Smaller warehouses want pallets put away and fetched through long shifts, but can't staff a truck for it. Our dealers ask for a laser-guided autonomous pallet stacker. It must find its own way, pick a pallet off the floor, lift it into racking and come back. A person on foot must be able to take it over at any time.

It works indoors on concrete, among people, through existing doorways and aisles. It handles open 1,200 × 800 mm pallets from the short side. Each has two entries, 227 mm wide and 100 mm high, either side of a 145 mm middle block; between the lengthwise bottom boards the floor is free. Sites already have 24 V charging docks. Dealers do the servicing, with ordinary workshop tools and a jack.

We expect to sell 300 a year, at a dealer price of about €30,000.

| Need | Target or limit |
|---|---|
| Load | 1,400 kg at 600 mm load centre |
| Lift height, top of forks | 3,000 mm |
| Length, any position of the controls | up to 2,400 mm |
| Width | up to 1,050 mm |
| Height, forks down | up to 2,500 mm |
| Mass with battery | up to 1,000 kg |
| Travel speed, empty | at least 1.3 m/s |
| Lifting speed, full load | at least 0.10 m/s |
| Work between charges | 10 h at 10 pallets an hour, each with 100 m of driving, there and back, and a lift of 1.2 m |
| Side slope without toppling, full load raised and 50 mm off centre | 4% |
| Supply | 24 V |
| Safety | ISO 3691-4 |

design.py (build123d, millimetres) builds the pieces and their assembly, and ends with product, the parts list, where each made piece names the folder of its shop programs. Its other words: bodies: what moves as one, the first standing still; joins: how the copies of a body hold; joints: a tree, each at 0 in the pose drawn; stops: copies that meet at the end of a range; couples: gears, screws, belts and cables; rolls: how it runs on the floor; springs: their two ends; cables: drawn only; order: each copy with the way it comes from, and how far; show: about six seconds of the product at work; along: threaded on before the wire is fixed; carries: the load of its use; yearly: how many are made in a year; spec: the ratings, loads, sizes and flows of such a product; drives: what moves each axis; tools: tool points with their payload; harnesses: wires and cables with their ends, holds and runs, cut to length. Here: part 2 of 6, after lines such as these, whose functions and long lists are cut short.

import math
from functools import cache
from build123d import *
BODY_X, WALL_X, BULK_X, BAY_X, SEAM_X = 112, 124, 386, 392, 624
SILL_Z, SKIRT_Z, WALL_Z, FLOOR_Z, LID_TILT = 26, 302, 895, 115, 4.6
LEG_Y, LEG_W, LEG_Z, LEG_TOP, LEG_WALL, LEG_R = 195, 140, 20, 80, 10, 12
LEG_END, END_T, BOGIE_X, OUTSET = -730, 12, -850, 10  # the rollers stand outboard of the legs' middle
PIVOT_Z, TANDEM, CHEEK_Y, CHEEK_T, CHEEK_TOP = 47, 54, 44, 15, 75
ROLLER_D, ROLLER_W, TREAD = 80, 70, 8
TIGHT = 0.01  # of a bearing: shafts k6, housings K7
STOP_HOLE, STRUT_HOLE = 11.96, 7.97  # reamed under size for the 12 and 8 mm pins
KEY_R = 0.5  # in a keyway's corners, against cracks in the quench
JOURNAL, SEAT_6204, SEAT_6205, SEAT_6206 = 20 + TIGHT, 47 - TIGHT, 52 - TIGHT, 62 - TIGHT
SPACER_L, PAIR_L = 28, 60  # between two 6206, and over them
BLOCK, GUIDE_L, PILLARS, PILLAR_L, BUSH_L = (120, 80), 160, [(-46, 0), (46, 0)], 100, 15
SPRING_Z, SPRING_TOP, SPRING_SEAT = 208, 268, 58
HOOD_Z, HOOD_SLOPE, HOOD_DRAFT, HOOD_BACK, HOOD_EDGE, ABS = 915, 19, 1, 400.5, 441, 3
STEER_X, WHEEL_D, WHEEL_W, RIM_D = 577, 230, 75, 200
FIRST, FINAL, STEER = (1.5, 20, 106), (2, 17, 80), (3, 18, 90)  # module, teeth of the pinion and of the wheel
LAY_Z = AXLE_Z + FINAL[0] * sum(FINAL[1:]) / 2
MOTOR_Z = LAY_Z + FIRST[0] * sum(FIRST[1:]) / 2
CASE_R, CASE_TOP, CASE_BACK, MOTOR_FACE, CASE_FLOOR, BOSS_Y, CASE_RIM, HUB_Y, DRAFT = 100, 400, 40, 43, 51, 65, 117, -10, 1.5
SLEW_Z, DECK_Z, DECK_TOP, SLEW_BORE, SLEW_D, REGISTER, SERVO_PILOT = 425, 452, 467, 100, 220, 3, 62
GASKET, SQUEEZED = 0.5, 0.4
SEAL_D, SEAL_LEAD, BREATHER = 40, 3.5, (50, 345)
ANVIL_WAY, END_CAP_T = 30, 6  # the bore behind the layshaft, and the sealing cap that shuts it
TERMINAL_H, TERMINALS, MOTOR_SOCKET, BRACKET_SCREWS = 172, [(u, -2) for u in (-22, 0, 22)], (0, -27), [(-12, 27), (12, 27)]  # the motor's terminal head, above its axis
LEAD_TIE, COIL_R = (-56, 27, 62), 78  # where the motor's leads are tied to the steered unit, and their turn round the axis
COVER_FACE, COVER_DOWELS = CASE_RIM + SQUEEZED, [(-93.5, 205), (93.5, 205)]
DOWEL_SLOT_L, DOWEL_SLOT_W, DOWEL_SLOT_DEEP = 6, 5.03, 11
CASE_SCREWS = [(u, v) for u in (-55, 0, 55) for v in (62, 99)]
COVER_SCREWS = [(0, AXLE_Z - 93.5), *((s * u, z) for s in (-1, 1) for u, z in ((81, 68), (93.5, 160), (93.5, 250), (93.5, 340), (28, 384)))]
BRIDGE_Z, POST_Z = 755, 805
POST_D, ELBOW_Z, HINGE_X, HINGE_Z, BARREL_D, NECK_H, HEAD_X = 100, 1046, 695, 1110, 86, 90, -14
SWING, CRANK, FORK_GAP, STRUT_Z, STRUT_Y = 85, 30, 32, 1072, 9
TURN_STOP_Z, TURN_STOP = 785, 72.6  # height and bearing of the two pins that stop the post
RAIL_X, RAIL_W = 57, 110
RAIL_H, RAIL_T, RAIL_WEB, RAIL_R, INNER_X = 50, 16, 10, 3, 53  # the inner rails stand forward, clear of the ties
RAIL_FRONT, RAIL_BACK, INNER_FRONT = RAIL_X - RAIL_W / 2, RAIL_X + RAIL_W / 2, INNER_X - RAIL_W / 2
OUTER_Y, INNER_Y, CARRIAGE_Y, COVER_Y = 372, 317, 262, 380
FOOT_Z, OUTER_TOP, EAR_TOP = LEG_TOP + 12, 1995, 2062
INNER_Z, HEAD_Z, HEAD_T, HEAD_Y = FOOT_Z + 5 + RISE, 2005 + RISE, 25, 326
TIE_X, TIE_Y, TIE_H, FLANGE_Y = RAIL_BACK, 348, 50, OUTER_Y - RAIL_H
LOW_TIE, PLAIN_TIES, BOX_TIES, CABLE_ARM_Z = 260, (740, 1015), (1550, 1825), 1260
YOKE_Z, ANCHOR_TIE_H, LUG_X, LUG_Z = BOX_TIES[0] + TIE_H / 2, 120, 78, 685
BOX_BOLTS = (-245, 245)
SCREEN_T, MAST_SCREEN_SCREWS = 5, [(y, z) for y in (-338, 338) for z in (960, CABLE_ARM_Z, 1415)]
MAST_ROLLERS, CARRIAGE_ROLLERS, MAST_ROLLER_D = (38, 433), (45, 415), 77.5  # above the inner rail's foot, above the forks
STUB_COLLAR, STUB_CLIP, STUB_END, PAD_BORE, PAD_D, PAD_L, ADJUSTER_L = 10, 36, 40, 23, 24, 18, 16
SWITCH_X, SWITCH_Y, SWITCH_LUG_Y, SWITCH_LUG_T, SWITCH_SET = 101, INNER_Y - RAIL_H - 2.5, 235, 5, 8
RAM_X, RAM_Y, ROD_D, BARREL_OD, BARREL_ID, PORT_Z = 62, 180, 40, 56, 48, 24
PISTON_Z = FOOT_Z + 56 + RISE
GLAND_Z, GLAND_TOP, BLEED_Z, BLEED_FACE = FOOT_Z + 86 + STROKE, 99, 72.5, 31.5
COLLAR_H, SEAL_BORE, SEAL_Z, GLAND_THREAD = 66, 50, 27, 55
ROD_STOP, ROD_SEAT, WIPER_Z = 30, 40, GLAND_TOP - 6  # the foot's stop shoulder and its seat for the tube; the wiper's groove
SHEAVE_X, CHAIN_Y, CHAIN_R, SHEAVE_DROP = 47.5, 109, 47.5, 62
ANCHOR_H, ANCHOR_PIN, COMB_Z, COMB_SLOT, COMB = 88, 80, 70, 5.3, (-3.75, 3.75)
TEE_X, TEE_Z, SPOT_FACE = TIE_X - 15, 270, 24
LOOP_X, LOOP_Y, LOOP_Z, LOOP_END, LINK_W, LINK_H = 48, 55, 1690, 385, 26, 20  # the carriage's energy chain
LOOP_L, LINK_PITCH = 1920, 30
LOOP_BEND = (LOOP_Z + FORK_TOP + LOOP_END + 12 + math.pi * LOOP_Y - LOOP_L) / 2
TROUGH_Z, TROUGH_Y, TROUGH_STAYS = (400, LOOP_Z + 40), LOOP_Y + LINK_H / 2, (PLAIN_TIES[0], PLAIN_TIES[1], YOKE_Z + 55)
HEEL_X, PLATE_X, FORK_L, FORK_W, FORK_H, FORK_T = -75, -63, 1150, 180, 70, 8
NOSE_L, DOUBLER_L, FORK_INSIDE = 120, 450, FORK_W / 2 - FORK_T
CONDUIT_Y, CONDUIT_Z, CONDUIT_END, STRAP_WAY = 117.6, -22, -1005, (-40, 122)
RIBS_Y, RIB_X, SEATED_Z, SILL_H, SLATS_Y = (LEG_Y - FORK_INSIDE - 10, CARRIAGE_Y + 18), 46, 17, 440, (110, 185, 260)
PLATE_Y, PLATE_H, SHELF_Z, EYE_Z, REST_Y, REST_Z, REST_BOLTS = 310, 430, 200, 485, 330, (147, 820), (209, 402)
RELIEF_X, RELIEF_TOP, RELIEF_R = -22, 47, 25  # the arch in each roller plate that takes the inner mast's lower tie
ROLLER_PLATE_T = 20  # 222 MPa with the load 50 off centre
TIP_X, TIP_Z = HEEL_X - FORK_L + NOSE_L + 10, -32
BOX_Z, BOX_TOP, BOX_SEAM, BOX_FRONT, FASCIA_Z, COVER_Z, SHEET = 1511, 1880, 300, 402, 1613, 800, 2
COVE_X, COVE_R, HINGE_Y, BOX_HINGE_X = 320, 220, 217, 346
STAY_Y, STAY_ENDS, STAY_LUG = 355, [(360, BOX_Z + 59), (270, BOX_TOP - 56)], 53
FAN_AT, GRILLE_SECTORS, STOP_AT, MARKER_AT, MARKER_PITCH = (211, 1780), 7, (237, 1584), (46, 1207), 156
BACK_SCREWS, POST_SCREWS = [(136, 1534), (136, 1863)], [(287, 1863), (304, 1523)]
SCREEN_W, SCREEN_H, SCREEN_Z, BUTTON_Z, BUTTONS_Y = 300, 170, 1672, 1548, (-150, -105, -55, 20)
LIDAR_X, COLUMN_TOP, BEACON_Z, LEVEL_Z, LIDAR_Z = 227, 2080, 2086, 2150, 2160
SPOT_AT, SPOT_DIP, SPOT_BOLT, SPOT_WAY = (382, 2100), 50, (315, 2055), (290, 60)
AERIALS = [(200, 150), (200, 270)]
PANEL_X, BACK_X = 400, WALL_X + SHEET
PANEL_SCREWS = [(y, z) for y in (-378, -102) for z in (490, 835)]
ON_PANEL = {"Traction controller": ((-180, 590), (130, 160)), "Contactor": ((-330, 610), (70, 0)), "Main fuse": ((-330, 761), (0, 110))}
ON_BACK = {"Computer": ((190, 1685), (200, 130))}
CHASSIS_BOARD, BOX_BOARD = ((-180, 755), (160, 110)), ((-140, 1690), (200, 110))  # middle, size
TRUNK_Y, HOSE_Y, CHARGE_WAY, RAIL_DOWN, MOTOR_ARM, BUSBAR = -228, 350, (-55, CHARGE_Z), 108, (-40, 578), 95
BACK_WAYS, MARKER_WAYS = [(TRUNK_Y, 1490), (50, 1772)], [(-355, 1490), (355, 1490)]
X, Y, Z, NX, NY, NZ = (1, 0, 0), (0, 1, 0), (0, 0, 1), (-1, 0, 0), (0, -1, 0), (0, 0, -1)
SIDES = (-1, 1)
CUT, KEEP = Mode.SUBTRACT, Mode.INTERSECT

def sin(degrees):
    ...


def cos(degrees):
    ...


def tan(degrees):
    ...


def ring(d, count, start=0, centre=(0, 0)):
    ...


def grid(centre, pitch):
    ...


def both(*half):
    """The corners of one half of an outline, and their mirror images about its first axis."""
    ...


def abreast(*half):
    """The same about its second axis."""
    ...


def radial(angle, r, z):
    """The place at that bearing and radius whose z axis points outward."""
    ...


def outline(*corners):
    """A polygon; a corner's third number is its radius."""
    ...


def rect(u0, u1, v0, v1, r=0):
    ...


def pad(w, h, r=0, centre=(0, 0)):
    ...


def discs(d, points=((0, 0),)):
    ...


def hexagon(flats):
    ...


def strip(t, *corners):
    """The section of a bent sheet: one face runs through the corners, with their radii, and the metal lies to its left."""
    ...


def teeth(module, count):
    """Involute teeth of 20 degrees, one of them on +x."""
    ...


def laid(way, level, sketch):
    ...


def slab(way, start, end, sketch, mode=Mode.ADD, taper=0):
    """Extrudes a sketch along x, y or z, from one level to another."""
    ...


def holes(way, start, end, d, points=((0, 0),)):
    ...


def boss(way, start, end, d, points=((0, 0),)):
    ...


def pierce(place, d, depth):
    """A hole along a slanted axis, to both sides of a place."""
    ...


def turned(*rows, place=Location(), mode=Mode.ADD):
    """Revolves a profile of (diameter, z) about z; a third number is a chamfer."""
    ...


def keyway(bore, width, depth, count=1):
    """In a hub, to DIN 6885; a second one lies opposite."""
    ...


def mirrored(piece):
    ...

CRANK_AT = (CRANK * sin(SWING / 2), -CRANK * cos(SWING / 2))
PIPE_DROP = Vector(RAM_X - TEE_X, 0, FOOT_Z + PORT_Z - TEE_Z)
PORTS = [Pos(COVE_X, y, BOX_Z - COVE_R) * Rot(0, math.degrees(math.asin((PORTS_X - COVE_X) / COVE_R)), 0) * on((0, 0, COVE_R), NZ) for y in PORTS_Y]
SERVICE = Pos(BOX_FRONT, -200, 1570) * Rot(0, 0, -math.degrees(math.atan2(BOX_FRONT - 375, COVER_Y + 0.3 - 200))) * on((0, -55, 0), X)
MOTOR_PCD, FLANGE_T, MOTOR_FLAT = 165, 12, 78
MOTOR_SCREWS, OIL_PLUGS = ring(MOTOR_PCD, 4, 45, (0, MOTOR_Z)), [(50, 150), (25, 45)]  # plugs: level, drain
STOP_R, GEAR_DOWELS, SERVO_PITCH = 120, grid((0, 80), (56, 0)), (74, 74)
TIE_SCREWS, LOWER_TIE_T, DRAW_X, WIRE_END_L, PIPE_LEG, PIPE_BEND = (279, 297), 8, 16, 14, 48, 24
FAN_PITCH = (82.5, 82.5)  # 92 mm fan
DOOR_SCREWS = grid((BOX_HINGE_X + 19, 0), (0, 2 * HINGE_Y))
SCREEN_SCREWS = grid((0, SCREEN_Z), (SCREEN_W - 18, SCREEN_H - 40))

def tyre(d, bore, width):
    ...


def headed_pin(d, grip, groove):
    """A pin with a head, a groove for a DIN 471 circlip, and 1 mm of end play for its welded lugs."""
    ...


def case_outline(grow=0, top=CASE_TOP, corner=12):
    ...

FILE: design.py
def make_gear_cover():  # seat for a 6204
    with BuildPart() as p:
        slab(Y, 0, 20, case_outline(top=CASE_TOP - 2))
        holes(Y, 0, 13.8, SEAT_6204, [(0, LAY_Z)])
        holes(Y, 0, 16, 38, [(0, LAY_Z)])
        holes(Y, 0, 4, 38, [(0, MOTOR_Z)])
        holes(Y, 0, 20, 6.6, COVER_SCREWS)
        holes(Y, 0, 13, 5, COVER_DOWELS[:1])
        slab(Y, 0, DOWEL_SLOT_DEEP, pad(DOWEL_SLOT_L, DOWEL_SLOT_W, DOWEL_SLOT_W / 2, COVER_DOWELS[1]), CUT)  # the first dowel places the cover; the second, in this slot, only keeps it from turning
        holes(Y, 0, 20, 12, OIL_PLUGS)
        holes(Y, 0, 20, 16, [BREATHER])  # M16 x 1.5, well above the oil
    return p.part


def make_cover_gasket():
    with BuildPart() as p:
        slab(Y, 0, GASKET, case_outline(top=CASE_TOP - 2) - case_outline(-14, 367, 30))
        holes(Y, 0, GASKET, 6.4, COVER_SCREWS)
        holes(Y, 0, GASKET, 5.2, COVER_DOWELS)
    return p.part


def make_motor_gasket():
    with BuildPart() as p:
        slab(Z, 0, GASKET, pad(146, 146, 14) - discs(60.5) - discs(9, ring(MOTOR_PCD, 4, 45)))
    return p.part


def make_wheel_shaft():  # a cone of 25 degrees to DIN 3760 leads the seal's lip onto its hardened, plunge-ground track
    d = 30 + TIGHT
    with BuildPart() as p:
        turned((0, -35), (29.95, -35, 1), (29.95, -25), (86, -25, 1), (86, -12.5, 1), (SEAL_D, -12.5), (SEAL_D, -SEAL_LEAD), (36.8, 0), (d, 0), (d, 93), (28.6, 93), (28.6, 94.6), (d, 94.6), (d, 97.5, 0.8), (0, 97.5))
        holes(Z, -25, -12.5, 10, ring(64, 5))
        for s in SIDES:  # two keys bear the brake's 400 N m
            slab(X, s * 11, s * 16, pad(8, 32, 4, (0, 76.2)), CUT)
    return p.part


def make_wheel_gear():
    with BuildPart() as p:
        slab(Z, 7, 33, teeth(FINAL[0], FINAL[2]))
        boss(Z, 0, 7, 42)
        slab(Z, 0, 33, discs(30) + keyway(30, 8, 3.3, 2), CUT)
    return p.part


def make_layshaft():
    with BuildPart() as p:
        turned((0, 51), (JOURNAL, 51, 0.6), (JOURNAL, BOSS_Y), (27, BOSS_Y), (27, 99), (22, 99), (22, CASE_RIM), (JOURNAL, CASE_RIM), (JOURNAL, 131, 0.6), (0, 131))
        slab(Z, 66, 95, teeth(*FINAL[:2]))
        for s in SIDES:
            slab(X, s * 7.5, s * 12, pad(6, 16, 3, (0, 108)), CUT)
    return p.part


def make_lay_gear():
    with BuildPart() as p:
        slab(Z, 0, 15, teeth(FIRST[0], FIRST[2]))
        boss(Z, 15, 18, 32)
        slab(Z, 0, 18, discs(22) + keyway(22, 6, 2.8, 2), CUT)
    return p.part


def make_motor_pinion():
    with BuildPart() as p:
        slab(Z, 0, 17, teeth(*FIRST[:2]))
        slab(Z, 0, 17, discs(14) + keyway(14, 5, 2.3), CUT)
    return p.part


def make_bearing_spacer():
    with BuildPart() as p:
        turned((55, 0), (61.9, 0, 0.5), (61.9, SPACER_L, 0.5), (55, SPACER_L))
    return p.part


def make_wheel_hub():
    w = WHEEL_W / 2
    with BuildPart() as p:
        turned((30, -w, 0.5), (RIM_D, -w), (RIM_D, w), (RIM_D - 14, w), (RIM_D - 20, -25), (30, -25, 0.8))
        holes(Z, -w, -25, 11, ring(64, 5))
    return p.part


def make_drive_tyre():
    return tyre(WHEEL_D, RIM_D, WHEEL_W)


def make_steering_gear():
    h = SLEW_Z - CASE_TOP
    with BuildPart() as p:
        slab(Z, 5, h, teeth(STEER[0], STEER[2]))
        boss(Z, 0, 5, 256)
        turned((0, h), (SLEW_BORE - 0.04, h), (SLEW_BORE - 0.04, h + REGISTER, 0.5), (0, h + REGISTER))  # spigot in the bearing's inner ring
        holes(Z, 0, h + REGISTER, 84)
        holes(Z, 0, h, 6, GEAR_DOWELS)
        holes(Z, 0, h, 11, CASE_SCREWS)
        holes(Z, h - 11, h, 18, CASE_SCREWS)
        holes(Z, 0, h, 8, ring(126, 6))
        holes(Z, 0, h, STOP_HOLE, [(0, -STOP_R)])
    return p.part


def make_lead_bracket():  # turns with the motor, and takes the pull of the leads off its terminals
    x, y, z = LEAD_TIE
    with BuildPart() as p:
        slab(Y, y - 11, y + 11, strip(4, (x, z + 14), (x, 0, 8), (22, 0)))
        holes(Z, 0, 4, 5.5, BRACKET_SCREWS)
    return p.part


def make_steering_pinion():
    with BuildPart() as p:
        slab(Z, 0, 22, teeth(*STEER[:2]))
        boss(Z, 22, 36, 38)
        slab(Z, 0, 36, discs(20) + keyway(20, 6, 2.8), CUT)
    return p.part


# Tiller

def make_tiller_housing():  # seats for two 6815, and the groove of the ring that drags on the post with about 2 N m
    h, d = POST_Z - BRIDGE_Z, 95 - TIGHT
    with BuildPart() as p:
        turned((d, 0, 0.5), (138, 0, 0.5), (138, 10, 0.5), (110, 10), (110, h, 1), (d, h, 0.5), (d, h - 10), (90, h - 10), (90, 22), (76, 22), (76, 12), (90, 12), (90, 10), (d, 10))
        holes(Z, 14.7, 19.3, 81)
        for angle, size in ((-TURN_STOP, STOP_HOLE), (TURN_STOP, STOP_HOLE), (180, 13)):  # the post's pin goes in through the last
            pierce(radial(angle, 50, TURN_STOP_Z - BRIDGE_Z), size, 8)
        holes(Z, 0, 10, 6.6, ring(124, 4, 45))
    return p.part


def make_tiller_post():
    h, low, d = ELBOW_Z - POST_Z, BRIDGE_Z - POST_Z, 75 + TIGHT
    with BuildPart() as p:
        turned((50, low - 25, 2), (d, low - 25, 1), (d, low - 2.65), (72, low - 2.65), (72, low), (d, low), (d, 0), (81, 0), (81, 3), (POST_D, 3, 1), (POST_D, h, 1), (60, h, 2), (60, h - 40), (50, h - 40))
        pierce(radial(180, 31, TURN_STOP_Z - POST_Z), STOP_HOLE, 9)
        holes(Z, h - 18, h, 6, ring(80, 4, 45))
    return p.part


def make_tiller_elbow():
    r, hinge = POST_D / 2, (HINGE_X - STEER_X, HINGE_Z - ELBOW_Z)
    with BuildPart() as p:
        slab(Y, -r, r, outline((-r, 0), (r, 0), (104, 10), (118, 40), (100, 76), (-r, 54)) + discs(BARREL_D, [hinge]))
        fillet([e for e in p.edges().filter_by(Axis.Y) if 70 < e.center().X < 115 and e.center().Z > 15], 11)
        slab(Z, 0, 120, outline(*both((-r, -r, r), (170, -r))), KEEP)
        slab(Z, 0, 120, rect(hinge[0] - 50, 170, -FORK_GAP, FORK_GAP), CUT)
        slab(Z, 0, 46, rect(-20, 90, -20, 20, 11), CUT)  # way of the cable and the gas spring
        holes(Y, -r, r, 16, [hinge])
        holes(Y, -32, r, STRUT_HOLE, [(0, STRUT_Z - ELBOW_Z)])
        with BuildSketch(Plane.XZ):  # its ends stop the swing
            SlotArc(Edge.make_circle(CRANK, Plane(hinge), 270 - SWING / 2, 270 + SWING / 2), 8.2)
        extrude(amount=r, both=True, mode=CUT)
        holes(Z, 0, 80, 6.6, ring(80, 4, 45))
        holes(Z, 38, 80, 11, ring(80, 4, 45))
    return p.part


def make_tiller_neck():
    w = FORK_GAP - 0.3
    with BuildPart() as p:
        slab(Y, -w, w, outline((-42, -42, 42), (42 / tan(36), -42, 42), (42 / cos(18) - NECK_H * tan(18), NECK_H), (-42, NECK_H)))
        slab(X, -50, 60, rect(-20, 20, -70, 48, 9), CUT)
        holes(Y, -w, w, 16)
        holes(Y, -w, w, STRUT_HOLE, [CRANK_AT])
        holes(Z, 48, NECK_H, 25, [(HEAD_X, 0)])
        holes(X, -50, HEAD_X, 6.6, [(0, NECK_H - 16)])
    return p.part


def make_hinge_pin():  # tight in the elbow's near cheek, free in the neck
    r = POST_D / 2
    with BuildPart() as p:
        turned((0, -r), (16.05, -r, 0.5), (16.05, -FORK_GAP - 1), (15.95, -FORK_GAP), (15.95, r, 1), (0, r))
    return p.part


def make_hinge_cap():
    with BuildPart() as p:
        turned((0, 0), (BARREL_D, 0), (BARREL_D, 4, 2), (0, 4))
    return p.part


# Outer mast

def rail(length):
    """Its back lies on y = 0 and its flanges point to +y. A roller's 13 kN give 600 MPa on the track and 165 in the root."""
    w = RAIL_W / 2
    slab(Z, 0, length, rect(-w, w, 0, RAIL_H) - rect(RAIL_T - w, w - RAIL_T, RAIL_WEB, 2 * RAIL_H, RAIL_R))


def rail_notch():
    """What is cut from the outer rail's top."""
    low, high = OUTER_TOP - FOOT_Z, EAR_TOP - FOOT_Z
    return outline((-7, low, 16), (RAIL_W / 2, low), (RAIL_W / 2, high), (-11, high))


@cache
def make_outer_rail():  # the loaded flange runs on as an ear, 74 past the top roller at full lift
    with BuildPart() as p:
        rail(EAR_TOP - FOOT_Z)
        slab(Y, 0, RAIL_H, rail_notch(), CUT)
    return p.part


def make_right_outer_rail():
    return mirrored(make_outer_rail())


def make_striker_stop():  # the lowered carriage stands on two of these by its striker bolts, which keep the forks off the legs
    with BuildPart() as p:
        slab(Z, -10, 10, outline((0, 2), (0, 32), (-43, 14, 6), (-43, -14, 4), (-22, -14, 4), (-22, 2, 6)))
    return p.part


def make_switch_lug():  # welded round its two ends; the switch is set in the slot on the finished mast, and clamped by its two nuts
    w, h = SWITCH_LUG_T / 2, SWITCH_SET + 12
    with BuildPart() as p:
        slab(Y, -w, w, rect(-12, TIE_X - SWITCH_X, -h, h))
        slab(Y, -w, w, pad(12.5, 12.5 + 2 * SWITCH_SET, 6.25), CUT)
    return p.part


def make_mast_lug():  # fills the cheek's notch, and is welded to rail, cheek and side plate
    with BuildPart() as p:
        slab(Y, -4, 4, rect(0, BODY_X - LUG_X, 0, COVER_Z - 2 - LUG_Z))
    return p.part


def make_marker_pad():
    with BuildPart() as p:
        slab(Y, -3, 3, pad(24, 24, 3))
        holes(Y, -3, 3, 4)
    return p.part


def make_mast_foot():
    t = FOOT_Z - LEG_TOP
    with BuildPart() as p:
        slab(Z, 0, t, rect(RAIL_FRONT, WALL_X, -OUTER_Y, OUTER_Y))
        holes(Z, 0, t, 20.2, grid((RAM_X, 0), (0, 2 * RAM_Y)))
        holes(Z, 0, t, 5, grid((DRAW_X + 20, 0), (0, 70)))
    return p.part


def tie(*drilled, high=TIE_H):
    t = WALL_X - TIE_X
    with BuildPart() as p:
        slab(Y, -TIE_Y, TIE_Y, rect(0, t, -TIE_H / 2, high - TIE_H / 2))
        for d, points in drilled:
            holes(X, 0, t, d, points)
    return p.part


def make_plain_tie():
    return tie()


def make_mount_tie():  # carries the tee block
    return tie((6, grid((0, TEE_Z - 20 - LOW_TIE), (30, 0))))


def make_box_tie():
    return tie((8, [(y, 0) for y in BOX_BOLTS]))


def make_anchor_tie():  # bears both chains' 15 kN at 70 MPa; two holes clear the computer's nuts
    return tie((8, [(y, 0) for y in BOX_BOLTS]), (14, [(y, z - BOX_TIES[0]) for y, z in grid(*ON_BACK["Computer"])[::2]]), high=ANCHOR_TIE_H)


def make_screen_lug():
    with BuildPart() as p:
        slab(Y, -11, 11, rect(0, WALL_X - RAIL_BACK, -12.5, 12.5))
        holes(X, 0, WALL_X - RAIL_BACK, 6)
    return p.part


def make_mast_screen():  # keeps hands out of the mast, to ISO 3691-1
    with BuildPart() as p:
        slab(X, 0, SCREEN_T, rect(-351, 351, 932, 1438, 8) - discs(8, MAST_SCREEN_SCREWS))
    return p.part


def make_anchor_yoke():
    with BuildPart() as p:
        slab(Z, 0, 20, rect(RAM_X, TIE_X, -RAM_Y - 50, RAM_Y + 50) - rect(0, TIE_X - 25, -78, 78, 10) - discs(BARREL_OD, grid((RAM_X, 0), (0, 2 * RAM_Y))))
        holes(Z, 0, 20, 17, grid((SHEAVE_X + CHAIN_R, 0), (0, 2 * CHAIN_Y)))
        holes(X, RAM_X, RAM_X + 16, 6, [(s * RAM_Y + y, 10) for s in SIDES for y in (-39, 39)])
    return p.part


def make_ram_clamp():
    with BuildPart() as p:
        slab(Z, 0, 20, outline(*both((-1, -48), (-19, -48), (-19, -32), (-38, -18, 8))) - discs(BARREL_OD))
        holes(X, -19, 0, 6.6, grid((0, 10), (78, 0)))
    return p.part


def make_cable_arm():
    with BuildPart() as p:
        slab(Y, -3, 3, rect(0, 120, -12, 12))
    return p.part


def make_chain_trough():  # guides the fixed leg of the energy chain
    w = LINK_W / 2 + 5
    with BuildPart() as p:
        slab(Z, *TROUGH_Z, strip(3, (w, -24), (w, 3, 6), (-w, 3, 6), (-w, -24)))
        holes(Y, 0, 3, 4, grid((0, LOOP_Z + 18), (12, 0)))
    return p.part


def make_trough_stay():
    with BuildPart() as p:
        slab(X, LOOP_X - 10, TIE_X, rect(0, 6, -12.5, 12.5))
    return p.part


def make_chain_arm():  # tows the energy chain
    with BuildPart() as p:
        slab(Y, -6, 0, rect(PLATE_X, LOOP_X + LINK_W / 2, 0, 30))
        holes(Y, -6, 0, 4, grid((LOOP_X, 18), (12, 0)))
    return p.part


# Rams: single-acting plungers

def make_ram_base():
    with BuildPart() as p:
        turned((0, -10), (19.9, -10, 1), (19.9, 0), (62, 0, 1), (62, 48, 1), (BARREL_ID - 0.3, 48), (BARREL_ID - 0.3, 56, 1), (0, 56))
        holes(Z, PORT_Z - 6, 56, 10)
        slab(Z, 54, 56, pad(8, 60), CUT)  # lets the oil out from under the seated rod
        holes(X, 0, 31, 8, [(0, PORT_Z)])
        holes(X, 12, 31, 16, [(0, PORT_Z)])  # port M16 x 1.5 to ISO 9974
        holes(X, 27, 31, SPOT_FACE, [(0, PORT_Z)])
    return p.part


def make_ram_barrel():
    with BuildPart() as p:
        slab(Z, 0, GLAND_Z + 10 - FOOT_Z - 48, discs(BARREL_OD) - discs(BARREL_ID))
    return p.part


def make_ram_collar():  # thread M55 x 1.5; a cone of 19 degrees leads the O-ring into its bored seat, 27 from the weld
    d = GLAND_THREAD
    with BuildPart() as p:
        turned((BARREL_OD + 0.3, 0), (66, 0, 1), (66, COLLAR_H, 1), (d, COLLAR_H, 1), (d, 45), (d + 0.4, 45), (d + 0.4, 41), (d - 1.6, 41), (SEAL_BORE, 36), (SEAL_BORE, 10), (BARREL_OD + 0.3, 10))
    return p.part


def make_ram_gland():
    nose, land, bore, d, top = BARREL_ID - 0.5, SEAL_BORE - 0.05, ROD_D + 0.1, GLAND_THREAD, GLAND_TOP
    with BuildPart() as p:
        turned((bore, 0, 1), (nose, 0, 1), (nose, 18), (land, 22), (land, SEAL_Z), (46, SEAL_Z), (46, SEAL_Z + 4.7), (land, SEAL_Z + 4.7), (land, 46), (d, 46, 1), (d, COLLAR_H - 4), (d - 2.5, COLLAR_H - 4),
               (d - 2.5, COLLAR_H), (66, COLLAR_H), (66, top, 1), (bore, top))
        holes(Z, top - 20, top - 13.7, 48)  # rod seal 40 x 48 x 6
        holes(Z, WIPER_Z, WIPER_Z + 4.3, 48)  # wiper 40 x 48 x 4/7
        holes(Z, WIPER_Z, top, 46)  # way of its lip
        holes(Z, top - 6, top, 4, ring(57, 2))  # for a pin spanner
        holes(X, 0, 33, 5, [(0, BLEED_Z)])  # bleed screw, under the seal
        holes(X, BLEED_FACE, 33, 10, [(0, BLEED_Z)])
    return p.part


def make_ram_rod():
    with BuildPart() as p:
        slab(Z, 0, HEAD_Z - 25 - PISTON_Z - ROD_SEAT, discs(ROD_D) - discs(30))
    return p.part


# The tube is welded in the groove at the top of the neck, and the bead dressed flush, so that the shoulder meets the gland flat.
def make_rod_foot():  # stops the rod at both ends of its stroke; the oil passes through its guide ring's gap
    neck, top = ROD_D - 0.2, ROD_SEAT + 15
    with BuildPart() as p:
        turned((0, 0), (BARREL_ID - 1, 0, 2), (BARREL_ID - 1, 6), (45, 6), (45, 16), (BARREL_ID - 1, 16), (BARREL_ID - 1, ROD_STOP, 0.5),
               (neck, ROD_STOP), (neck, ROD_SEAT - 4), (33, ROD_SEAT), (29.7, ROD_SEAT), (29.7, top, 1), (0, top))
    return p.part


def make_rod_cap():  # its cone leads the seals' lips onto the rod
    with BuildPart() as p:
        turned((0, -40), (29.7, -40, 1), (29.7, -25), (ROD_D, -25), (34, -13), (34, 0, 1), (0, 0))
        holes(Z, -24, 0, 12)
    return p.part


def make_tee_block():  # three ports M16 x 1.5 to ISO 9974, each with its spot face
    with BuildPart() as p:
        slab(Z, -30, 31, pad(30, 52))
        holes(Y, -25, 25, 8)
        holes(Z, 0, 30, 7)
        holes(Z, 15, 30, 16)
        holes(Z, 30, 31, SPOT_FACE)
        for s in SIDES:
            holes(Y, s * 10, s * 25, 16)
            holes(Y, s * 25, s * 26, SPOT_FACE)
        holes(X, -15, 15, 6.6, grid((0, -20), (30, 0)))
    return p.part


def make_oil_pipe():
    with BuildPart() as p:
        with BuildLine() as path:
            FilletPolyline((0, 0), (PIPE_LEG, 0), (PIPE_LEG, PIPE_DROP.length), (2 * PIPE_LEG, PIPE_DROP.length), radius=PIPE_BEND)
        sweep(laid(X, 0, discs(12) - discs(9)), path.line)
    return p.part


# Inner mast

@cache
def make_inner_rail():
    with BuildPart() as p:
        rail(HEAD_Z - INNER_Z)
        holes(Y, 0, RAIL_WEB, 25, [(RAIL_X - INNER_X, z) for z in MAST_ROLLERS])
        holes(X, -RAIL_W / 2, RAIL_W / 2, 8, [(INNER_Y - y, 15) for y in TIE_SCREWS])
    return p.part


def make_right_inner_rail():
    return mirrored(make_inner_rail())


def make_head_plate():
    with BuildPart() as p:
        slab(Z, 0, HEAD_T, outline(*both((INNER_FRONT, 35 - INNER_Y), (110, -HEAD_Y, 40), (162, -HEAD_Y, 30), (162, -110, 20), (146, -80, 20))))
        holes(Z, 0, HEAD_T, 13.5, grid((RAM_X, 0), (0, 2 * RAM_Y)))
    return p.part


def make_head_stud():
    with BuildPart() as p:
        boss(Z, -20, 0, 16)
    return p.part


def make_lower_tie():
    with BuildPart() as p:
        slab(Y, -INNER_Y, INNER_Y, rect(-LOWER_TIE_T, 0, 0, 30))
        holes(X, -LOWER_TIE_T, 0, 9, [(s * y, 15) for s in SIDES for y in TIE_SCREWS])
    return p.part


def make_roller_stub():  # bored for the side pad, and tapped M16 x 1.5 for its two screws
    d = 35 + TIGHT
    with BuildPart() as p:
        turned((0, -RAIL_WEB), (24.9, -RAIL_WEB, 1), (24.9, 0), (44, 0), (44, STUB_COLLAR), (d, STUB_COLLAR), (d, STUB_CLIP), (33, STUB_CLIP), (33, STUB_CLIP + 1.6), (d, STUB_CLIP + 1.6), (d, STUB_END, 0.8), (0, STUB_END))
        holes(Z, PAD_BORE, STUB_END, PAD_D)
        holes(Z, -RAIL_WEB, PAD_BORE, 16)
    return p.part


# From inside the mast a set screw pushes each pad up to its rail's web, and a second one locks it. Each pad has 3 of travel
# either way, and rollers and flanges 4 of room, for frames that are welded 3 too wide or too narrow.
def make_side_pad():  # a push fit in its stub
    with BuildPart() as p:
        turned((0, 0), (PAD_D + 0.1, 0, 1), (PAD_D + 0.1, PAD_L, 0.8), (0, PAD_L))
    return p.part


def make_sheave_lug():
    with BuildPart() as p:
        slab(Y, -6, 6, outline(*abreast((30, -28, 26), (36, SHEAVE_DROP))))
        holes(Y, -6, 6, 25)
    return p.part


def make_sheave():  # for a leaf chain BL534; seats for two 6205
    with BuildPart() as p:
        turned(*both((46, -2), (SEAT_6205, -2), (SEAT_6205, -17, 0.5), (102, -17, 1), (102, -11), (2 * CHAIN_R - 15, -11)))
    return p.part


def make_sheave_pin():
    return headed_pin(25, 62, 23.9)


def make_chain_anchor():  # thread M16; two slots for the inner link of a leaf chain BL534 (ISO 4347 LH1034, laced 3 x 4): two packs of 4.8, 2.4 apart
    with BuildPart() as p:
        turned((0, -40), (16, -40, 1.5), (16, 45), (13, 45), (13, 50), (24, 50, 1), (24, ANCHOR_H, 2), (0, ANCHOR_H))
        for y in COMB:
            slab(X, -12, 12, rect(y - COMB_SLOT / 2, y + COMB_SLOT / 2, COMB_Z, ANCHOR_H), CUT)
        holes(Y, -12, 12, 6, [(0, ANCHOR_PIN)])
    return p.part


# Carriage

def make_fork():  # with its doublers, 116 MPa at the heel under the rated load
    w, end = FORK_W / 2, NOSE_L - FORK_L
    with BuildPart() as p:
        slab(X, end, 0, strip(FORK_T, (w, -FORK_H), (w, 0, 26), (-w, 0, 26), (-w, -FORK_H)))
        slab(Y, -w, w, outline((end, -FORK_H), (end + 120, -FORK_H), (end, -52)), CUT)
        for s in SIDES:  # the load rollers rise into these windows
            slab(Z, -FORK_T, 0, pad(64, ROLLER_W + 2 * OUTSET + 10, 10, (BOGIE_X + s * TANDEM - HEEL_X, 0)), CUT)
    return p.part


def make_fork_nose():  # tapers from the fork's whole width
    with BuildPart() as p:
        slab(Z, -15, 0, outline(*both((0, -FORK_W / 2), (-NOSE_L, -45, 24))))
    return p.part


def make_fork_doubler():
    with BuildPart() as p:
        slab(Y, -FORK_T / 2, FORK_T / 2, outline((0, -26), (0, -FORK_H), (-DOUBLER_L, -FORK_H), (-DOUBLER_L, -55), (200 - DOUBLER_L, -26)))
    return p.part


def make_fork_conduit():  # for the tip sensor's lead
    with BuildPart() as p:
        slab(X, CONDUIT_END, HEEL_X - 10, discs(8) - discs(6))
    return p.part


def make_tip_plate():  # holds the fork's tip sensor, M18 x 1
    with BuildPart() as p:
        slab(X, 0, 8, rect(-50, 50, -48, -FORK_T))
        holes(X, 0, 8, 18, [(0, TIP_Z)])
    return p.part


def make_carriage_plate():
    gap = FORK_INSIDE - FORK_T
    with BuildPart() as p:
        slab(X, 0, 12, outline(*abreast((LEG_Y - gap, -FORK_H), (LEG_Y - gap, -FORK_T, 8), (LEG_Y + gap, -FORK_T, 8), (LEG_Y + gap, -FORK_H), (PLATE_Y, -FORK_H), (PLATE_Y, PLATE_H), (90, PLATE_H, 10), (70, EYE_Z + 35, 12))))
        for s in SIDES:
            slab(X, 0, 12, pad(140, 130, 25, (s * 160, 310)), CUT)
        slab(X, 0, 12, pad(130, 130, 25, (0, 100)), CUT)
        slab(X, 0, 12, pad(76, 26, 8, (0, EYE_Z)), CUT)
        holes(X, 0, 12, 5, grid((0, EYE_Z), (108, 0)))
        holes(X, 0, 12, 18, [(0, SEATED_Z)])
        for s in SIDES:
            slab(X, 0, 12, pad(14, 12, 4, (s * (LEG_Y - gap), CONDUIT_Z)), CUT)  # way of the tip sensor's cable
    return p.part

def make_roller_plate():
    low, high = CARRIAGE_ROLLERS
    back = RELIEF_X + 2 * RELIEF_R
    arch = (RELIEF_X, -8), (RELIEF_X, RELIEF_TOP, RELIEF_R), (back, RELIEF_TOP, RELIEF_R), (back, low - 34, 10)
    with BuildPart() as p:
        slab(Y, -ROLLER_PLATE_T / 2, ROLLER_PLATE_T / 2, outline((PLATE_X, -8), *arch, (INNER_X + 36, low - 34, 24), (INNER_X + 36, low + 40, 24), (20, 180, 40), (20, 320, 40), (INNER_X + 36, high - 40, 24), (INNER_X + 36, high + 38, 24), (PLATE_X, PLATE_H)))
        holes(Y, -ROLLER_PLATE_T / 2, ROLLER_PLATE_T / 2, 25.2, [(INNER_X, z) for z in CARRIAGE_ROLLERS])
    return p.part


def make_chain_shelf():
    with BuildPart() as p:
        slab(Z, 0, 20, outline(*both((PLATE_X, ROLLER_PLATE_T - CARRIAGE_Y), (5, ROLLER_PLATE_T - CARRIAGE_Y), (5, -160), (22, -135, 10), (22, -88, 6), (10, -76, 6), (10, -32, 6), (22, -20, 6))))
        holes(Z, 0, 20, 17, grid((SHEAVE_X - CHAIN_R, 0), (0, 2 * CHAIN_Y)))
        holes(Z, 0, 20, 36, [(PLATE_X + 32, 0)])
        holes(Z, 0, 10, 4, [(DRAW_X, 0)])  # for the end of the height encoder's wire
    return p.part


def make_heel_bar():
    with BuildPart() as p:
        slab(Y, 10 - RIBS_Y[0], RIBS_Y[0] - 10, rect(0, RIB_X - 1, -15, 0))
    return p.part


def make_heel_rib():  # one behind each flank of a fork
    with BuildPart() as p:
        slab(Y, -10, 10, rect(0, RIB_X, -FORK_H, SHELF_Z) - rect(-10, 24, 85, 115, 6))
    return p.part


def make_rib_packer():  # between roller plate and outer rib, which comes down beside the leg
    with BuildPart() as p:
        slab(Z, -FORK_T, SHELF_Z, rect(0, 40, -4, 4))
    return p.part


def make_heel_strap():  # behind the top of a fork, from rib to roller plate
    with BuildPart() as p:
        slab(Y, RIBS_Y[0] + 10, CARRIAGE_Y - ROLLER_PLATE_T, rect(PLATE_X, PLATE_X + 50, -15, 15))
        holes(Z, -15, 15, 10, [STRAP_WAY])
    return p.part


def make_edge_bar():
    with BuildPart() as p:
        slab(Y, -10, 10, outline((-13, -FORK_H), (18, -FORK_H), (18, 119), (31, REST_Z[0]), (31, PLATE_H), (0, PLATE_H), (0, REST_Z[0]), (-13, 119)))
        holes(Y, -10, 10, 10, [(16, z) for z in REST_BOLTS])
    return p.part


def make_striker_block():
    with BuildPart() as p:
        slab(Z, 0, 44, rect(0, 34, -10, 10))
        holes(Z, 0, 30, 12, [(12, 0)])
    return p.part


def make_backrest_post():
    with BuildPart() as p:
        slab(Z, *REST_Z, pad(30, 10))
        holes(Y, -5, 5, 11, [(0, z) for z in (*REST_BOLTS, 264)])
    return p.part


def make_backrest_rail():
    with BuildPart() as p:
        slab(Y, -REST_Y, REST_Y, pad(30, 8))
    return p.part


def make_backrest_sill():
    with BuildPart() as p:
        slab(Y, SLATS_Y[0] - 10, REST_Y, pad(30, 8))
    return p.part


def make_backrest_slat():
    with BuildPart() as p:
        slab(Z, SILL_H + 4, REST_Z[1] - 8, pad(30, 5))
    return p.part


# Control box

def cove(grow=0):
    return discs(2 * (COVE_R + grow), [(COVE_X, BOX_Z - COVE_R)])


@cache
def make_left_cover():
    with BuildPart() as p:
        slab(Z, COVER_Z, BOX_TOP, strip(SHEET, (-1, 28), (-1, 0, 4), (104, 0)))
        slab(Z, WALL_Z + 2, 1343, strip(SHEET, (100, 0), (118, 0, 12), (118, 28)))
        slab(Y, 0, SHEET, outline((100, 1346), (122, 1346), (330, BOX_Z - 30), (330, BOX_Z + 3), (320, BOX_Z + 5), (BOX_SEAM, BOX_Z + 32, 20), (BOX_SEAM, BOX_TOP), (100, BOX_TOP)) - cove())
        slab(Y, 0, SHEET, rect(104, 106, 1343, BOX_Z), CUT)
        holes(Y, 0, SHEET, 5.5, BACK_SCREWS + POST_SCREWS)
        holes(Y, 0, SHEET, 4.5, grid(MARKER_AT, (0, MARKER_PITCH)) + grid(FAN_AT, FAN_PITCH))
        holes(Y, 0, SHEET, 84, [FAN_AT])
        holes(Y, 0, SHEET, 22.5, [STOP_AT])
        slab(Y, 0, SHEET, pad(14, 90, 7, MARKER_AT), CUT)
    return p.part


def make_right_cover():
    return mirrored(make_left_cover())


def make_fan_grille():
    with BuildPart() as p:
        with BuildSketch():
            add(pad(98, 100, 4))
            for r in (16, 22, 28, 34):
                with PolarLocations(r, GRILLE_SECTORS, 180):
                    Rectangle(3, 2 * r * tan(180 / GRILLE_SECTORS) - 7, mode=CUT)
        extrude(amount=SHEET)
        holes(Z, 0, SHEET, 4.5, grid((0, 0), FAN_PITCH))
    return p.part


def make_box_back():
    y = COVER_Y - SHEET
    with BuildPart() as p:
        slab(Z, 1447, BOX_TOP - 3, strip(SHEET, (26, y), (0, y, 4), (0, -y, 4), (26, -y)))
        slab(Y, 6 - y, y - 6, strip(SHEET, (0, 1460), (0, 1441, 4), (35.5, 1441)))
        holes(Y, -y, y, 6.4, [(x - WALL_X, z) for x, z in BACK_SCREWS])
        holes(X, 0, SHEET, 9, [(v, z) for v in BOX_BOLTS for z in BOX_TIES])
        holes(X, 0, SHEET, 6.4, grid(*ON_BACK["Computer"]))
        holes(X, 0, SHEET, 4.2, board_holes(*BOX_BOARD))
        holes(X, 0, SHEET, 40, BACK_WAYS)
        holes(X, 0, SHEET, 20, MARKER_WAYS)
    return p.part


def make_box_belly():
    y, angle = COVER_Y - SHEET, 45
    start = (COVE_X - COVE_R * sin(angle) - 6 * cos(angle), COVE_R * (cos(angle) - 1) - 6 * sin(angle))
    with BuildPart() as p:
        slab(Y, -y, y, strip(SHEET, start, (COVE_X - COVE_R * tan(angle / 2), 0, COVE_R), (BOX_HINGE_X - 3, 0)))
        for place in PORTS:
            pierce(Pos(0, 0, -BOX_Z) * place, 20, 6)
        holes(Z, 0, SHEET, 6.4, grid((BOX_HINGE_X - 15, 0), (0, 2 * HINGE_Y)))
    return p.part


def make_box_post():
    with BuildPart() as p:
        slab(Y, -3, 3, outline((296, BOX_Z + 2), (322, BOX_Z + 2), (322, 1560), (305, 1590), (305, BOX_TOP - 3), (277, BOX_TOP - 3), (277, 1540)))
        holes(Y, -3, 3, 5, POST_SCREWS)
    return p.part


def door_plan(grow=0, back=BOX_SEAM + 1):
    """The corners of the box door's outer face, or of a face that much further out."""
    y = COVER_Y + 0.3 + grow
    return both((back, -y), (375 + 0.861 * grow, -y, 18 + grow), (BOX_FRONT + grow, -200 - 0.075 * grow, 300 + grow))


def make_box_roof():
    with BuildPart() as p:
        slab(Z, -3, 0, outline(*door_plan(-SHEET - 0.3, WALL_X)))
        holes(Z, -3, 0, 70, [(LIDAR_X, 0)])
        holes(Z, -3, 0, 22.5, AERIALS)
        holes(Z, -3, 0, 20, [SPOT_WAY])
        holes(Z, -3, 0, 5.5, DOOR_SCREWS)
    return p.part


def make_box_door():
    with BuildPart() as p:
        slab(Z, BOX_Z, BOX_TOP, strip(SHEET, *door_plan()))
        slab(Y, -400, 400, outline((BOX_SEAM, BOX_Z), (331, BOX_Z), (331, BOX_Z + 4), (321, BOX_Z + 6), (BOX_SEAM, BOX_Z + 38)), CUT)
        slab(X, 395, 410, pad(SCREEN_W - 36, SCREEN_H - 20, 4, (0, SCREEN_Z)), CUT)
        holes(X, 395, 410, 4.5, SCREEN_SCREWS)
        holes(X, 395, 410, 22.5, [(y, BUTTON_Z) for y in BUTTONS_Y])
        pierce(SERVICE, 22.5, 5)
    return p.part


def make_door_rib():
    with BuildPart() as p:
        slab(Z, 0, 6, outline(*door_plan(-SHEET, BOX_HINGE_X + 3)))
        holes(Z, 0, 6, 5, DOOR_SCREWS)
    return p.part


def make_stay_lug():
    with BuildPart() as p:
        slab(Y, -3, 3, outline((-10, -STAY_LUG), (10, -STAY_LUG), (10, 11, 8), (-10, 11, 8)))
        holes(Y, -3, 3, 6)
    return p.part


def make_fascia():
    with BuildPart() as p:
        slab(Z, FASCIA_Z, BOX_TOP, strip(ABS, *door_plan(ABS + 0.1)))
        slab(X, 395, 410, pad(SCREEN_W + 2, SCREEN_H + 2, 9, (0, SCREEN_Z)), CUT)
    return p.part


def make_lidar_column():
    with BuildPart() as p:
        slab(Z, 0, COLUMN_TOP - BOX_TOP, discs(100) - discs(94))
    return p.part


def make_column_cap():
    with BuildPart() as p:
        slab(Z, 0, BEACON_Z - COLUMN_TOP, discs(134) - discs(80))
        holes(Z, 0, 6, 5, ring(118, 3, 60))
    return p.part


def make_lamp_arm():
    with BuildPart() as p:
        slab(Y, 0, 8, outline((LIDAR_X + 50 - SPOT_BOLT[0], -45), (16, -14, 12), (16, 15, 12), (LIDAR_X + 50 - SPOT_BOLT[0], 15)))
        holes(Y, 0, 8, 8)
    return p.part


def make_lidar_plate():
    with BuildPart() as p:
        slab(Z, 0, LIDAR_Z - LEVEL_Z, discs(140) - discs(40))
        holes(Z, 0, 10, 5.5, ring(118, 3, 60) + ring(70, 3))
    return p.part


# Electrics

def board_holes(centre, size):
    return grid(centre, (size[0] - 10, size[1] - 10)) + grid(centre, (0, size[1] - 10))


def make_electrical_plate():
    t = PANEL_X - BAY_X
    with BuildPart() as p:
        slab(X, 0, t, rect(-390, -90, 478, 846, 8))
        holes(X, 0, t, 6.6, PANEL_SCREWS)
        holes(X, 0, t, 5, [q for unit in ON_PANEL.values() for q in grid(*unit)])
        holes(X, 0, t, 3, board_holes(*CHASSIS_BOARD))
    return p.part


def make_busbar():
    with BuildPart() as p:
        slab(Z, 0, 3, rect(-11, BUSBAR + 11, -10, 10, 4))
        holes(Z, 0, 3, 8.5, [(0, 0), (BUSBAR, 0)])
    return p.part


def make_tie_bridge():
    with BuildPart() as p:
        slab(Y, -2.5, 2.5, outline((-12, 0), (-5, 0), (-5, 3), (5, 3), (5, 0), (12, 0), (12, 8, 3), (-12, 8, 3)))
    return p.part


def board(size):
    with BuildPart() as p:
        slab(Z, 0, 1.6, pad(*size))
        holes(Z, 0, 1.6, 3.2, board_holes((0, 0), size))
    return p.part


def make_chassis_board():
    return board(CHASSIS_BOARD[1])


def make_box_board():
    return board(BOX_BOARD[1])


# Standard parts

HEADS = {"Cap": {3: (5.5, 3, 2.5), 4: (7, 4, 3), 5: (8.5, 5, 4), 6: (10, 6, 5), 8: (13, 8, 6), 10: (16, 10, 8), 12: (18, 12, 10)},
         "Button": {4: (7.6, 2.2, 2.5), 5: (9.5, 2.75, 3), 6: (10.5, 3.3, 4), 8: (14, 4.4, 5)},
         "Hex": {8: (13, 5.3, 0), 10: (16, 6.4, 0), 12: (18, 7.5, 0)}}  # across, high, key
BEARINGS = {"Bearing 6204": (20, 47, 14), "Bearing 6205": (25, 52, 15), "Bearing 6206": (30, 62, 16), "Bearing 6815": (75, 95, 10), "Mast roller": (35, MAST_ROLLER_D, STUB_CLIP - STUB_COLLAR)}
CIRCLIPS = {5: (5, 11, 0.7), 14: (13.4, 18, 1), 20: (19, 23.6, 1.2), 25: (23.9, 30.5, 1.2), 30: (28.6, 36, 1.5), 35: (33, 41, 1.5), 62: (56, 65, 2), 75: (72, 82, 2.5)}  # bore, outside, thick


def screw_size(name):
    d, length = name.split(" M")[1].split("x")
    return int(d), int(length)


def make_screw(name):
    kind, (d, length) = name.split()[0], screw_size(name)
    across, high, key = HEADS[kind][d]
    head = {"Cap": [(across, 0), (across, high, d / 10), (0, high)], "Button": [(across, 0), (across, 0.15 * high), (0.8 * across, 0.65 * high), (0.5 * across, high), (0, high)], "Hex": [(0, 0)]}[kind]
    with BuildPart() as p:
        turned((0, -length), (d, -length, d / 10), (d, 0), *head)
        if key:
            slab(Z, 0.45 * high, high, hexagon(key), CUT)
        else:
            slab(Z, 0, high, hexagon(across))
    return p.part


def make_nut(d, flats, high):
    with BuildPart() as p:
        slab(Z, 0, high, hexagon(flats) - discs(d))
    return p.part


def make_ring(bore, outside, high):
    with BuildPart() as p:
        turned((bore, 0), (outside, 0), (outside, high), (bore, high))
    return p.part


def make_dowel(d, length):
    with BuildPart() as p:
        turned((0, 0), (d, 0, d / 10), (d, length, d / 10), (0, length))
    return p.part


def make_strut_pin():
    with BuildPart() as p:
        add(make_dowel(8, 80))
        holes(Z, 68, 80, 4.2)
    return p.part


def make_chain_pin():
    with BuildPart() as p:
        turned((0, -14), (9, -14, 0.4), (9, -12), (5.96, -12), (5.96, 12.2), (5, 12.2), (5, 12.95), (5.96, 12.95), (5.96, 15, 0.5), (0, 15))
    return p.part


def make_shoulder_screw():
    with BuildPart() as p:
        turned((0, -18), (12, -18, 1), (12, 0), (15.97, 0, 0.5), (15.97, PILLAR_L), (24, PILLAR_L), (24, PILLAR_L + 11, 1), (0, PILLAR_L + 11))
        slab(Z, PILLAR_L + 5, PILLAR_L + 11, hexagon(8), CUT)
    return p.part


def make_pad_screw():
    with BuildPart() as p:
        turned((0, -ADJUSTER_L), (16, -ADJUSTER_L, 2), (16, 0, 0.8), (0, 0))
        slab(Z, -6.4, 0, hexagon(8), CUT)
    return p.part


def make_buffer():
    with BuildPart() as p:
        turned((0, -6), (21, -6), (25, 0), (0, 0))
    return p.part


def make_countersunk_screw():
    with BuildPart() as p:
        turned((0, -10), (5, -10, 0.5), (5, -3.1), (11.2, 0), (0, 0))
        slab(Z, -2, 0, hexagon(3), CUT)
    return p.part


def make_tapping_screw():
    with BuildPart() as p:
        turned((0, -13), (0.7, -13), (3.5, -10.2), (3.5, 0), (6.6, 0), (6.6, 1.7), (4.5, 2.9), (0, 2.9))
        slab(Z, 1.2, 2.9, pad(3.6, 0.8) + pad(0.8, 3.6), CUT)
    return p.part


def make_ball_stud():  # about the ball's middle
    with BuildPart() as p:
        Sphere(5)
        turned((0, -17), (6, -17, 0.6), (6, 0), (0, 0))
        slab(Z, -11, -8, hexagon(10))
    return p.part


def make_caster_spring():  # as fitted, 4 shorter than free: 740 N, and 180 to 1,660 N over the travel
    h = SPRING_TOP - SPRING_Z
    with BuildPart() as p:
        with BuildLine() as coil:
            Helix((h - 1) / 4.5, h - 1, 23.5, (0, 0, 0.5))
        sweep(Plane(coil.line @ 0, z_dir=coil.line % 0) * discs(9), coil.line, is_frenet=True)
        slab(Z, 0, h, pad(60, 60), KEEP)
    return p.part


def make_clinch_nut():
    with BuildPart() as p:
        turned((5, -0.9), (6.4, -0.9), (6.4, 0), (8.7, 0), (8.7, 2), (5, 2))
    return p.part


def make_spacer(d, flats, length, stud):
    with BuildPart() as p:
        slab(Z, 0, length, hexagon(flats))
        boss(Z, -stud, 0, d)
        holes(Z, length - 2 * d, length, d)
    return p.part


def make_circlip(size):
    bore, outside, t = CIRCLIPS[size]
    with BuildPart() as p:
        slab(Z, 0, t, discs(outside) - discs(bore) - rect(-outside, 0, -size / 14, size / 14))
    return p.part


def make_key(width, high, length):
    with BuildPart() as p:
        slab(X, 0, high, pad(width, length, width / 2))
        chamfer(p.faces().sort_by(Axis.X)[-1].edges(), KEY_R)
    return p.part


def make_inner_ring(name):
    bore, outside, w = BEARINGS[name]
    race = bore + 0.32 * (outside - bore)
    with BuildPart() as p:
        turned((bore, 0, 0.6), (race, 0), (race, w), (bore, w, 0.6))
    return p.part


def make_outer_ring(name, wider=0):
    bore, outside, w = BEARINGS[name]
    race, lip = bore + 0.32 * (outside - bore) + 0.06, outside - 0.28 * (outside - bore)
    with BuildPart() as p:
        turned((race, 0.6), (lip, 0.6), (lip, -wider), (outside, -wider, 0.6), (outside, w + wider, 0.6), (lip, w + wider), (lip, w - 0.6), (race, w - 0.6))
    return p.part


def make_lip_seal(bore, outside, high):
    with BuildPart() as p:
        turned((bore, 0), (bore + 2, 0), ((bore + outside) / 2, high / 2), (outside - 2, 0), (outside, 0), (outside, high), (bore + 1, high), (bore, high / 2))
    return p.part


def make_end_cap():  # a rubber-coated cup for an H8 bore to DIN 3760
    d, h = ANVIL_WAY, END_CAP_T
    with BuildPart() as p:
        turned((0, 0), (d, 0), (d, h, 0.8), (d - 4, h), (d - 4, 2), (0, 2))
    return p.part


def make_wiper():
    with BuildPart() as p:
        turned((ROD_D + 1, 0), (48, 0), (48, 4), (45, 4), (ROD_D + 1, 7), (ROD_D - 1, 7), (ROD_D + 1, 4))
    return p.part


def make_o_ring(bore, cord):
    with BuildPart() as p:
        Torus((bore + cord) / 2, cord / 2)
    return p.part


def make_split_ring(bore, outside, high, gap):
    with BuildPart() as p:
        slab(Z, 0, high, discs(outside) - discs(bore) - rect(0, outside, -gap / 2, gap / 2))
    return p.part


def make_grommet(hole, wall, bore):
    with BuildPart() as p:
        turned((bore, -wall - 2), (hole + 4, -wall - 2, 1), (hole + 4, -wall), (hole, -wall), (hole, 0), (hole + 6, 0), (hole + 6, 2, 1), (bore, 2))
    return p.part


def make_tie_mount():
    with BuildPart() as p:
        slab(Z, 0, 2, pad(20, 20, 2))
        slab(Y, -4, 4, rect(-6, 6, 2, 6) - rect(-3, 3, 2, 4))
    return p.part


def make_chain_end():  # end bracket of the energy chain: cable clamp above, the first link's pivots below
    with BuildPart() as p:
        slab(Z, 0, 12, pad(LINK_W, LINK_H, 2))
        slab(Z, -13, 0, pad(LINK_W - 8.2, LINK_H - 6))
        boss(X, 3.3 - LINK_W / 2, LINK_W / 2 - 3.3, 6, [(0, -7)])
        slab(Z, -13, 0, pad(12, LINK_H), CUT)
        holes(Z, 0, 12, 10)
        slab(Z, 12, 26, rect(-11, 11, LINK_H / 2 - 2.5, LINK_H / 2))
        holes(Y, 0, LINK_H, 4.5, grid((0, 18), (12, 0)))
    return p.part


def make_chain_run(end):
    length, wide = end.position.Z - LOOP_BEND, LINK_W - 8
    with BuildPart() as p:
        slab(Z, -length, 0, pad(LINK_W, LINK_H - 1) - pad(wide, LINK_H - 5))
        slab(Y, -LINK_H, LINK_H, Sketch() + [pad(wide, 20, 0, (0, -z)) for z in range(10, int(length) - 15, LINK_PITCH)], CUT)
        holes(X, -LINK_W, LINK_W, 6.2, [(0, -z) for z in range(7, int(length) - 5, LINK_PITCH)])
    return p.part


def make_chain_bend():
    def band(high):
        return (discs(2 * LOOP_Y + high) - discs(2 * LOOP_Y - high)) & rect(-TROUGH_Y, TROUGH_Y, -TROUGH_Y, 0)

    with BuildPart() as p:
        slab(X, -LINK_W / 2, LINK_W / 2, band(LINK_H - 1))
        slab(X, 4 - LINK_W / 2, LINK_W / 2 - 4, band(LINK_H - 5), CUT)
        holes(X, -LINK_W, LINK_W, 6.2, ring(2 * LOOP_Y, 12, 15))
    return p.part


def make_pipe_fitting():
    with BuildPart() as p:
        boss(Z, -10, 30, 16)
        slab(Z, 0, 9, hexagon(19))
        slab(Z, 15, 30, hexagon(22))
        holes(Z, -10, 30, 8)
        holes(Z, 16, 30, 12)
    return p.part


def make_breather():
    with BuildPart() as p:
        turned((0, -10), (16, -10, 1), (16, 8), (20, 8), (20, 16, 2), (0, 16))
        slab(Z, 0, 6, hexagon(22))
        holes(Z, -10, 13, 6)
        holes(X, -10, 10, 2, [(0, 11)])
    return p.part


def make_hose_tail():
    with BuildPart() as p:
        turned((6, 0), (12, 0, 0.5), (12, 18), (19, 18, 1), (19, 44, 1), (6, 44))
    return p.part


def make_box_hinge():
    with BuildPart() as p:
        slab(Z, -2, 0, rect(-24, 30, -14, 14, 3))
        boss(Y, -14, 14, 7, [(0, -3.6)])
        holes(Z, -2, 0, 5.5, [(-15, 0), (19, 0)])
    return p.part


# Bought units

def mouth(w, h, at):
    """The room for a plug round a socket's contacts; a round plug has no height."""
    return pad(w + 0.4, h + 0.4, 0, at) - pad(w / 2, h / 3, 0, at) if h else discs(w + 0.4, [at]) - discs(w / 2, [at])


def make_traction_motor():  # z along the shaft, x up
    with BuildPart() as p:
        turned((0, -120), (146, -120, 4), (146, -102), (140, -102), (140, MOTOR_FACE), (59.96, MOTOR_FACE), (59.96, MOTOR_FACE + 5, 0.5), (0, MOTOR_FACE + 5))
        slab(Z, MOTOR_FACE - FLANGE_T, MOTOR_FACE, pad(146, 146, 14) - discs(9, ring(MOTOR_PCD, 4, 45)))
        boss(X, 60, TERMINAL_H - 22, 46)
        boss(X, TERMINAL_H - 22, TERMINAL_H, 80)
        slab(X, TERMINAL_H, TERMINAL_H + 14, pad(68, 20, 6, TERMINALS[1]))  # insulating block with the three phase studs
        boss(X, TERMINAL_H + 14, TERMINAL_H + 25, 6, TERMINALS)
        slab(X, TERMINAL_H - 9, TERMINAL_H, mouth(15, 0, MOTOR_SOCKET), CUT)  # M12 socket for brake, encoder and thermistor
        holes(X, TERMINAL_H - 11, TERMINAL_H, 5, BRACKET_SCREWS)
        turned((0, -120), (25.06, -120), (25.06, -92), (82, -92), (82, 16), (20.06, 16), (20.06, 50), (0, 50), mode=CUT)
        holes(Z, -120, -108, 5, ring(96, 3))
        slab(Z, -23, -16, mouth(11, 0, (82, 0)), CUT)  # M8 socket for the brake
    return p.part


def make_traction_rotor():
    with BuildPart() as p:
        turned((0, -145), (20, -145, 0.5), (20, -142.3), (19, -142.3), (19, -141), (20, -141), (20, -121), (25, -121), (25, -91.9), (80, -91.9), (80, 15.9),
               (20, 15.9), (20, 98), (14, 98), (14, 115), (13.4, 115), (13.4, 116.1), (14, 116.1), (14, 118.5, 0.5), (0, 118.5))
        slab(X, 4, 8, pad(5, 14, 2.5, (0, 106.5)), CUT)
        slab(X, 6.5, 11, pad(6, 16, 3, (0, -131)), CUT)
    return p.part


def make_brake():
    with BuildPart() as p:
        turned((38, -34), (112, -34, 2), (112, -14), (104, -14), (104, -8), (112, -8), (112, 0), (38, 0), (38, -4), (84, -4), (84, -12), (38, -12))
        holes(Z, -34, 0, 5.5, ring(96, 3))
    return p.part


def make_brake_disc():
    with BuildPart() as p:
        turned((20, -21), (36, -21, 0.5), (36, -11.9), (82, -11.9), (82, -4.1), (36, -4.1), (36, -1, 0.5), (20, -1, 0.5))
        slab(Z, -21, -1, keyway(20, 6, 2.8), CUT)
    return p.part


def make_slewing_inner():
    with BuildPart() as p:
        turned((SLEW_BORE, 0, 0.5), (160, 0), (160, 10), (168, 15), (160, 20), (160, 27), (SLEW_BORE, 27))
        holes(Z, 0, 27, 9, ring(126, 6))
    return p.part
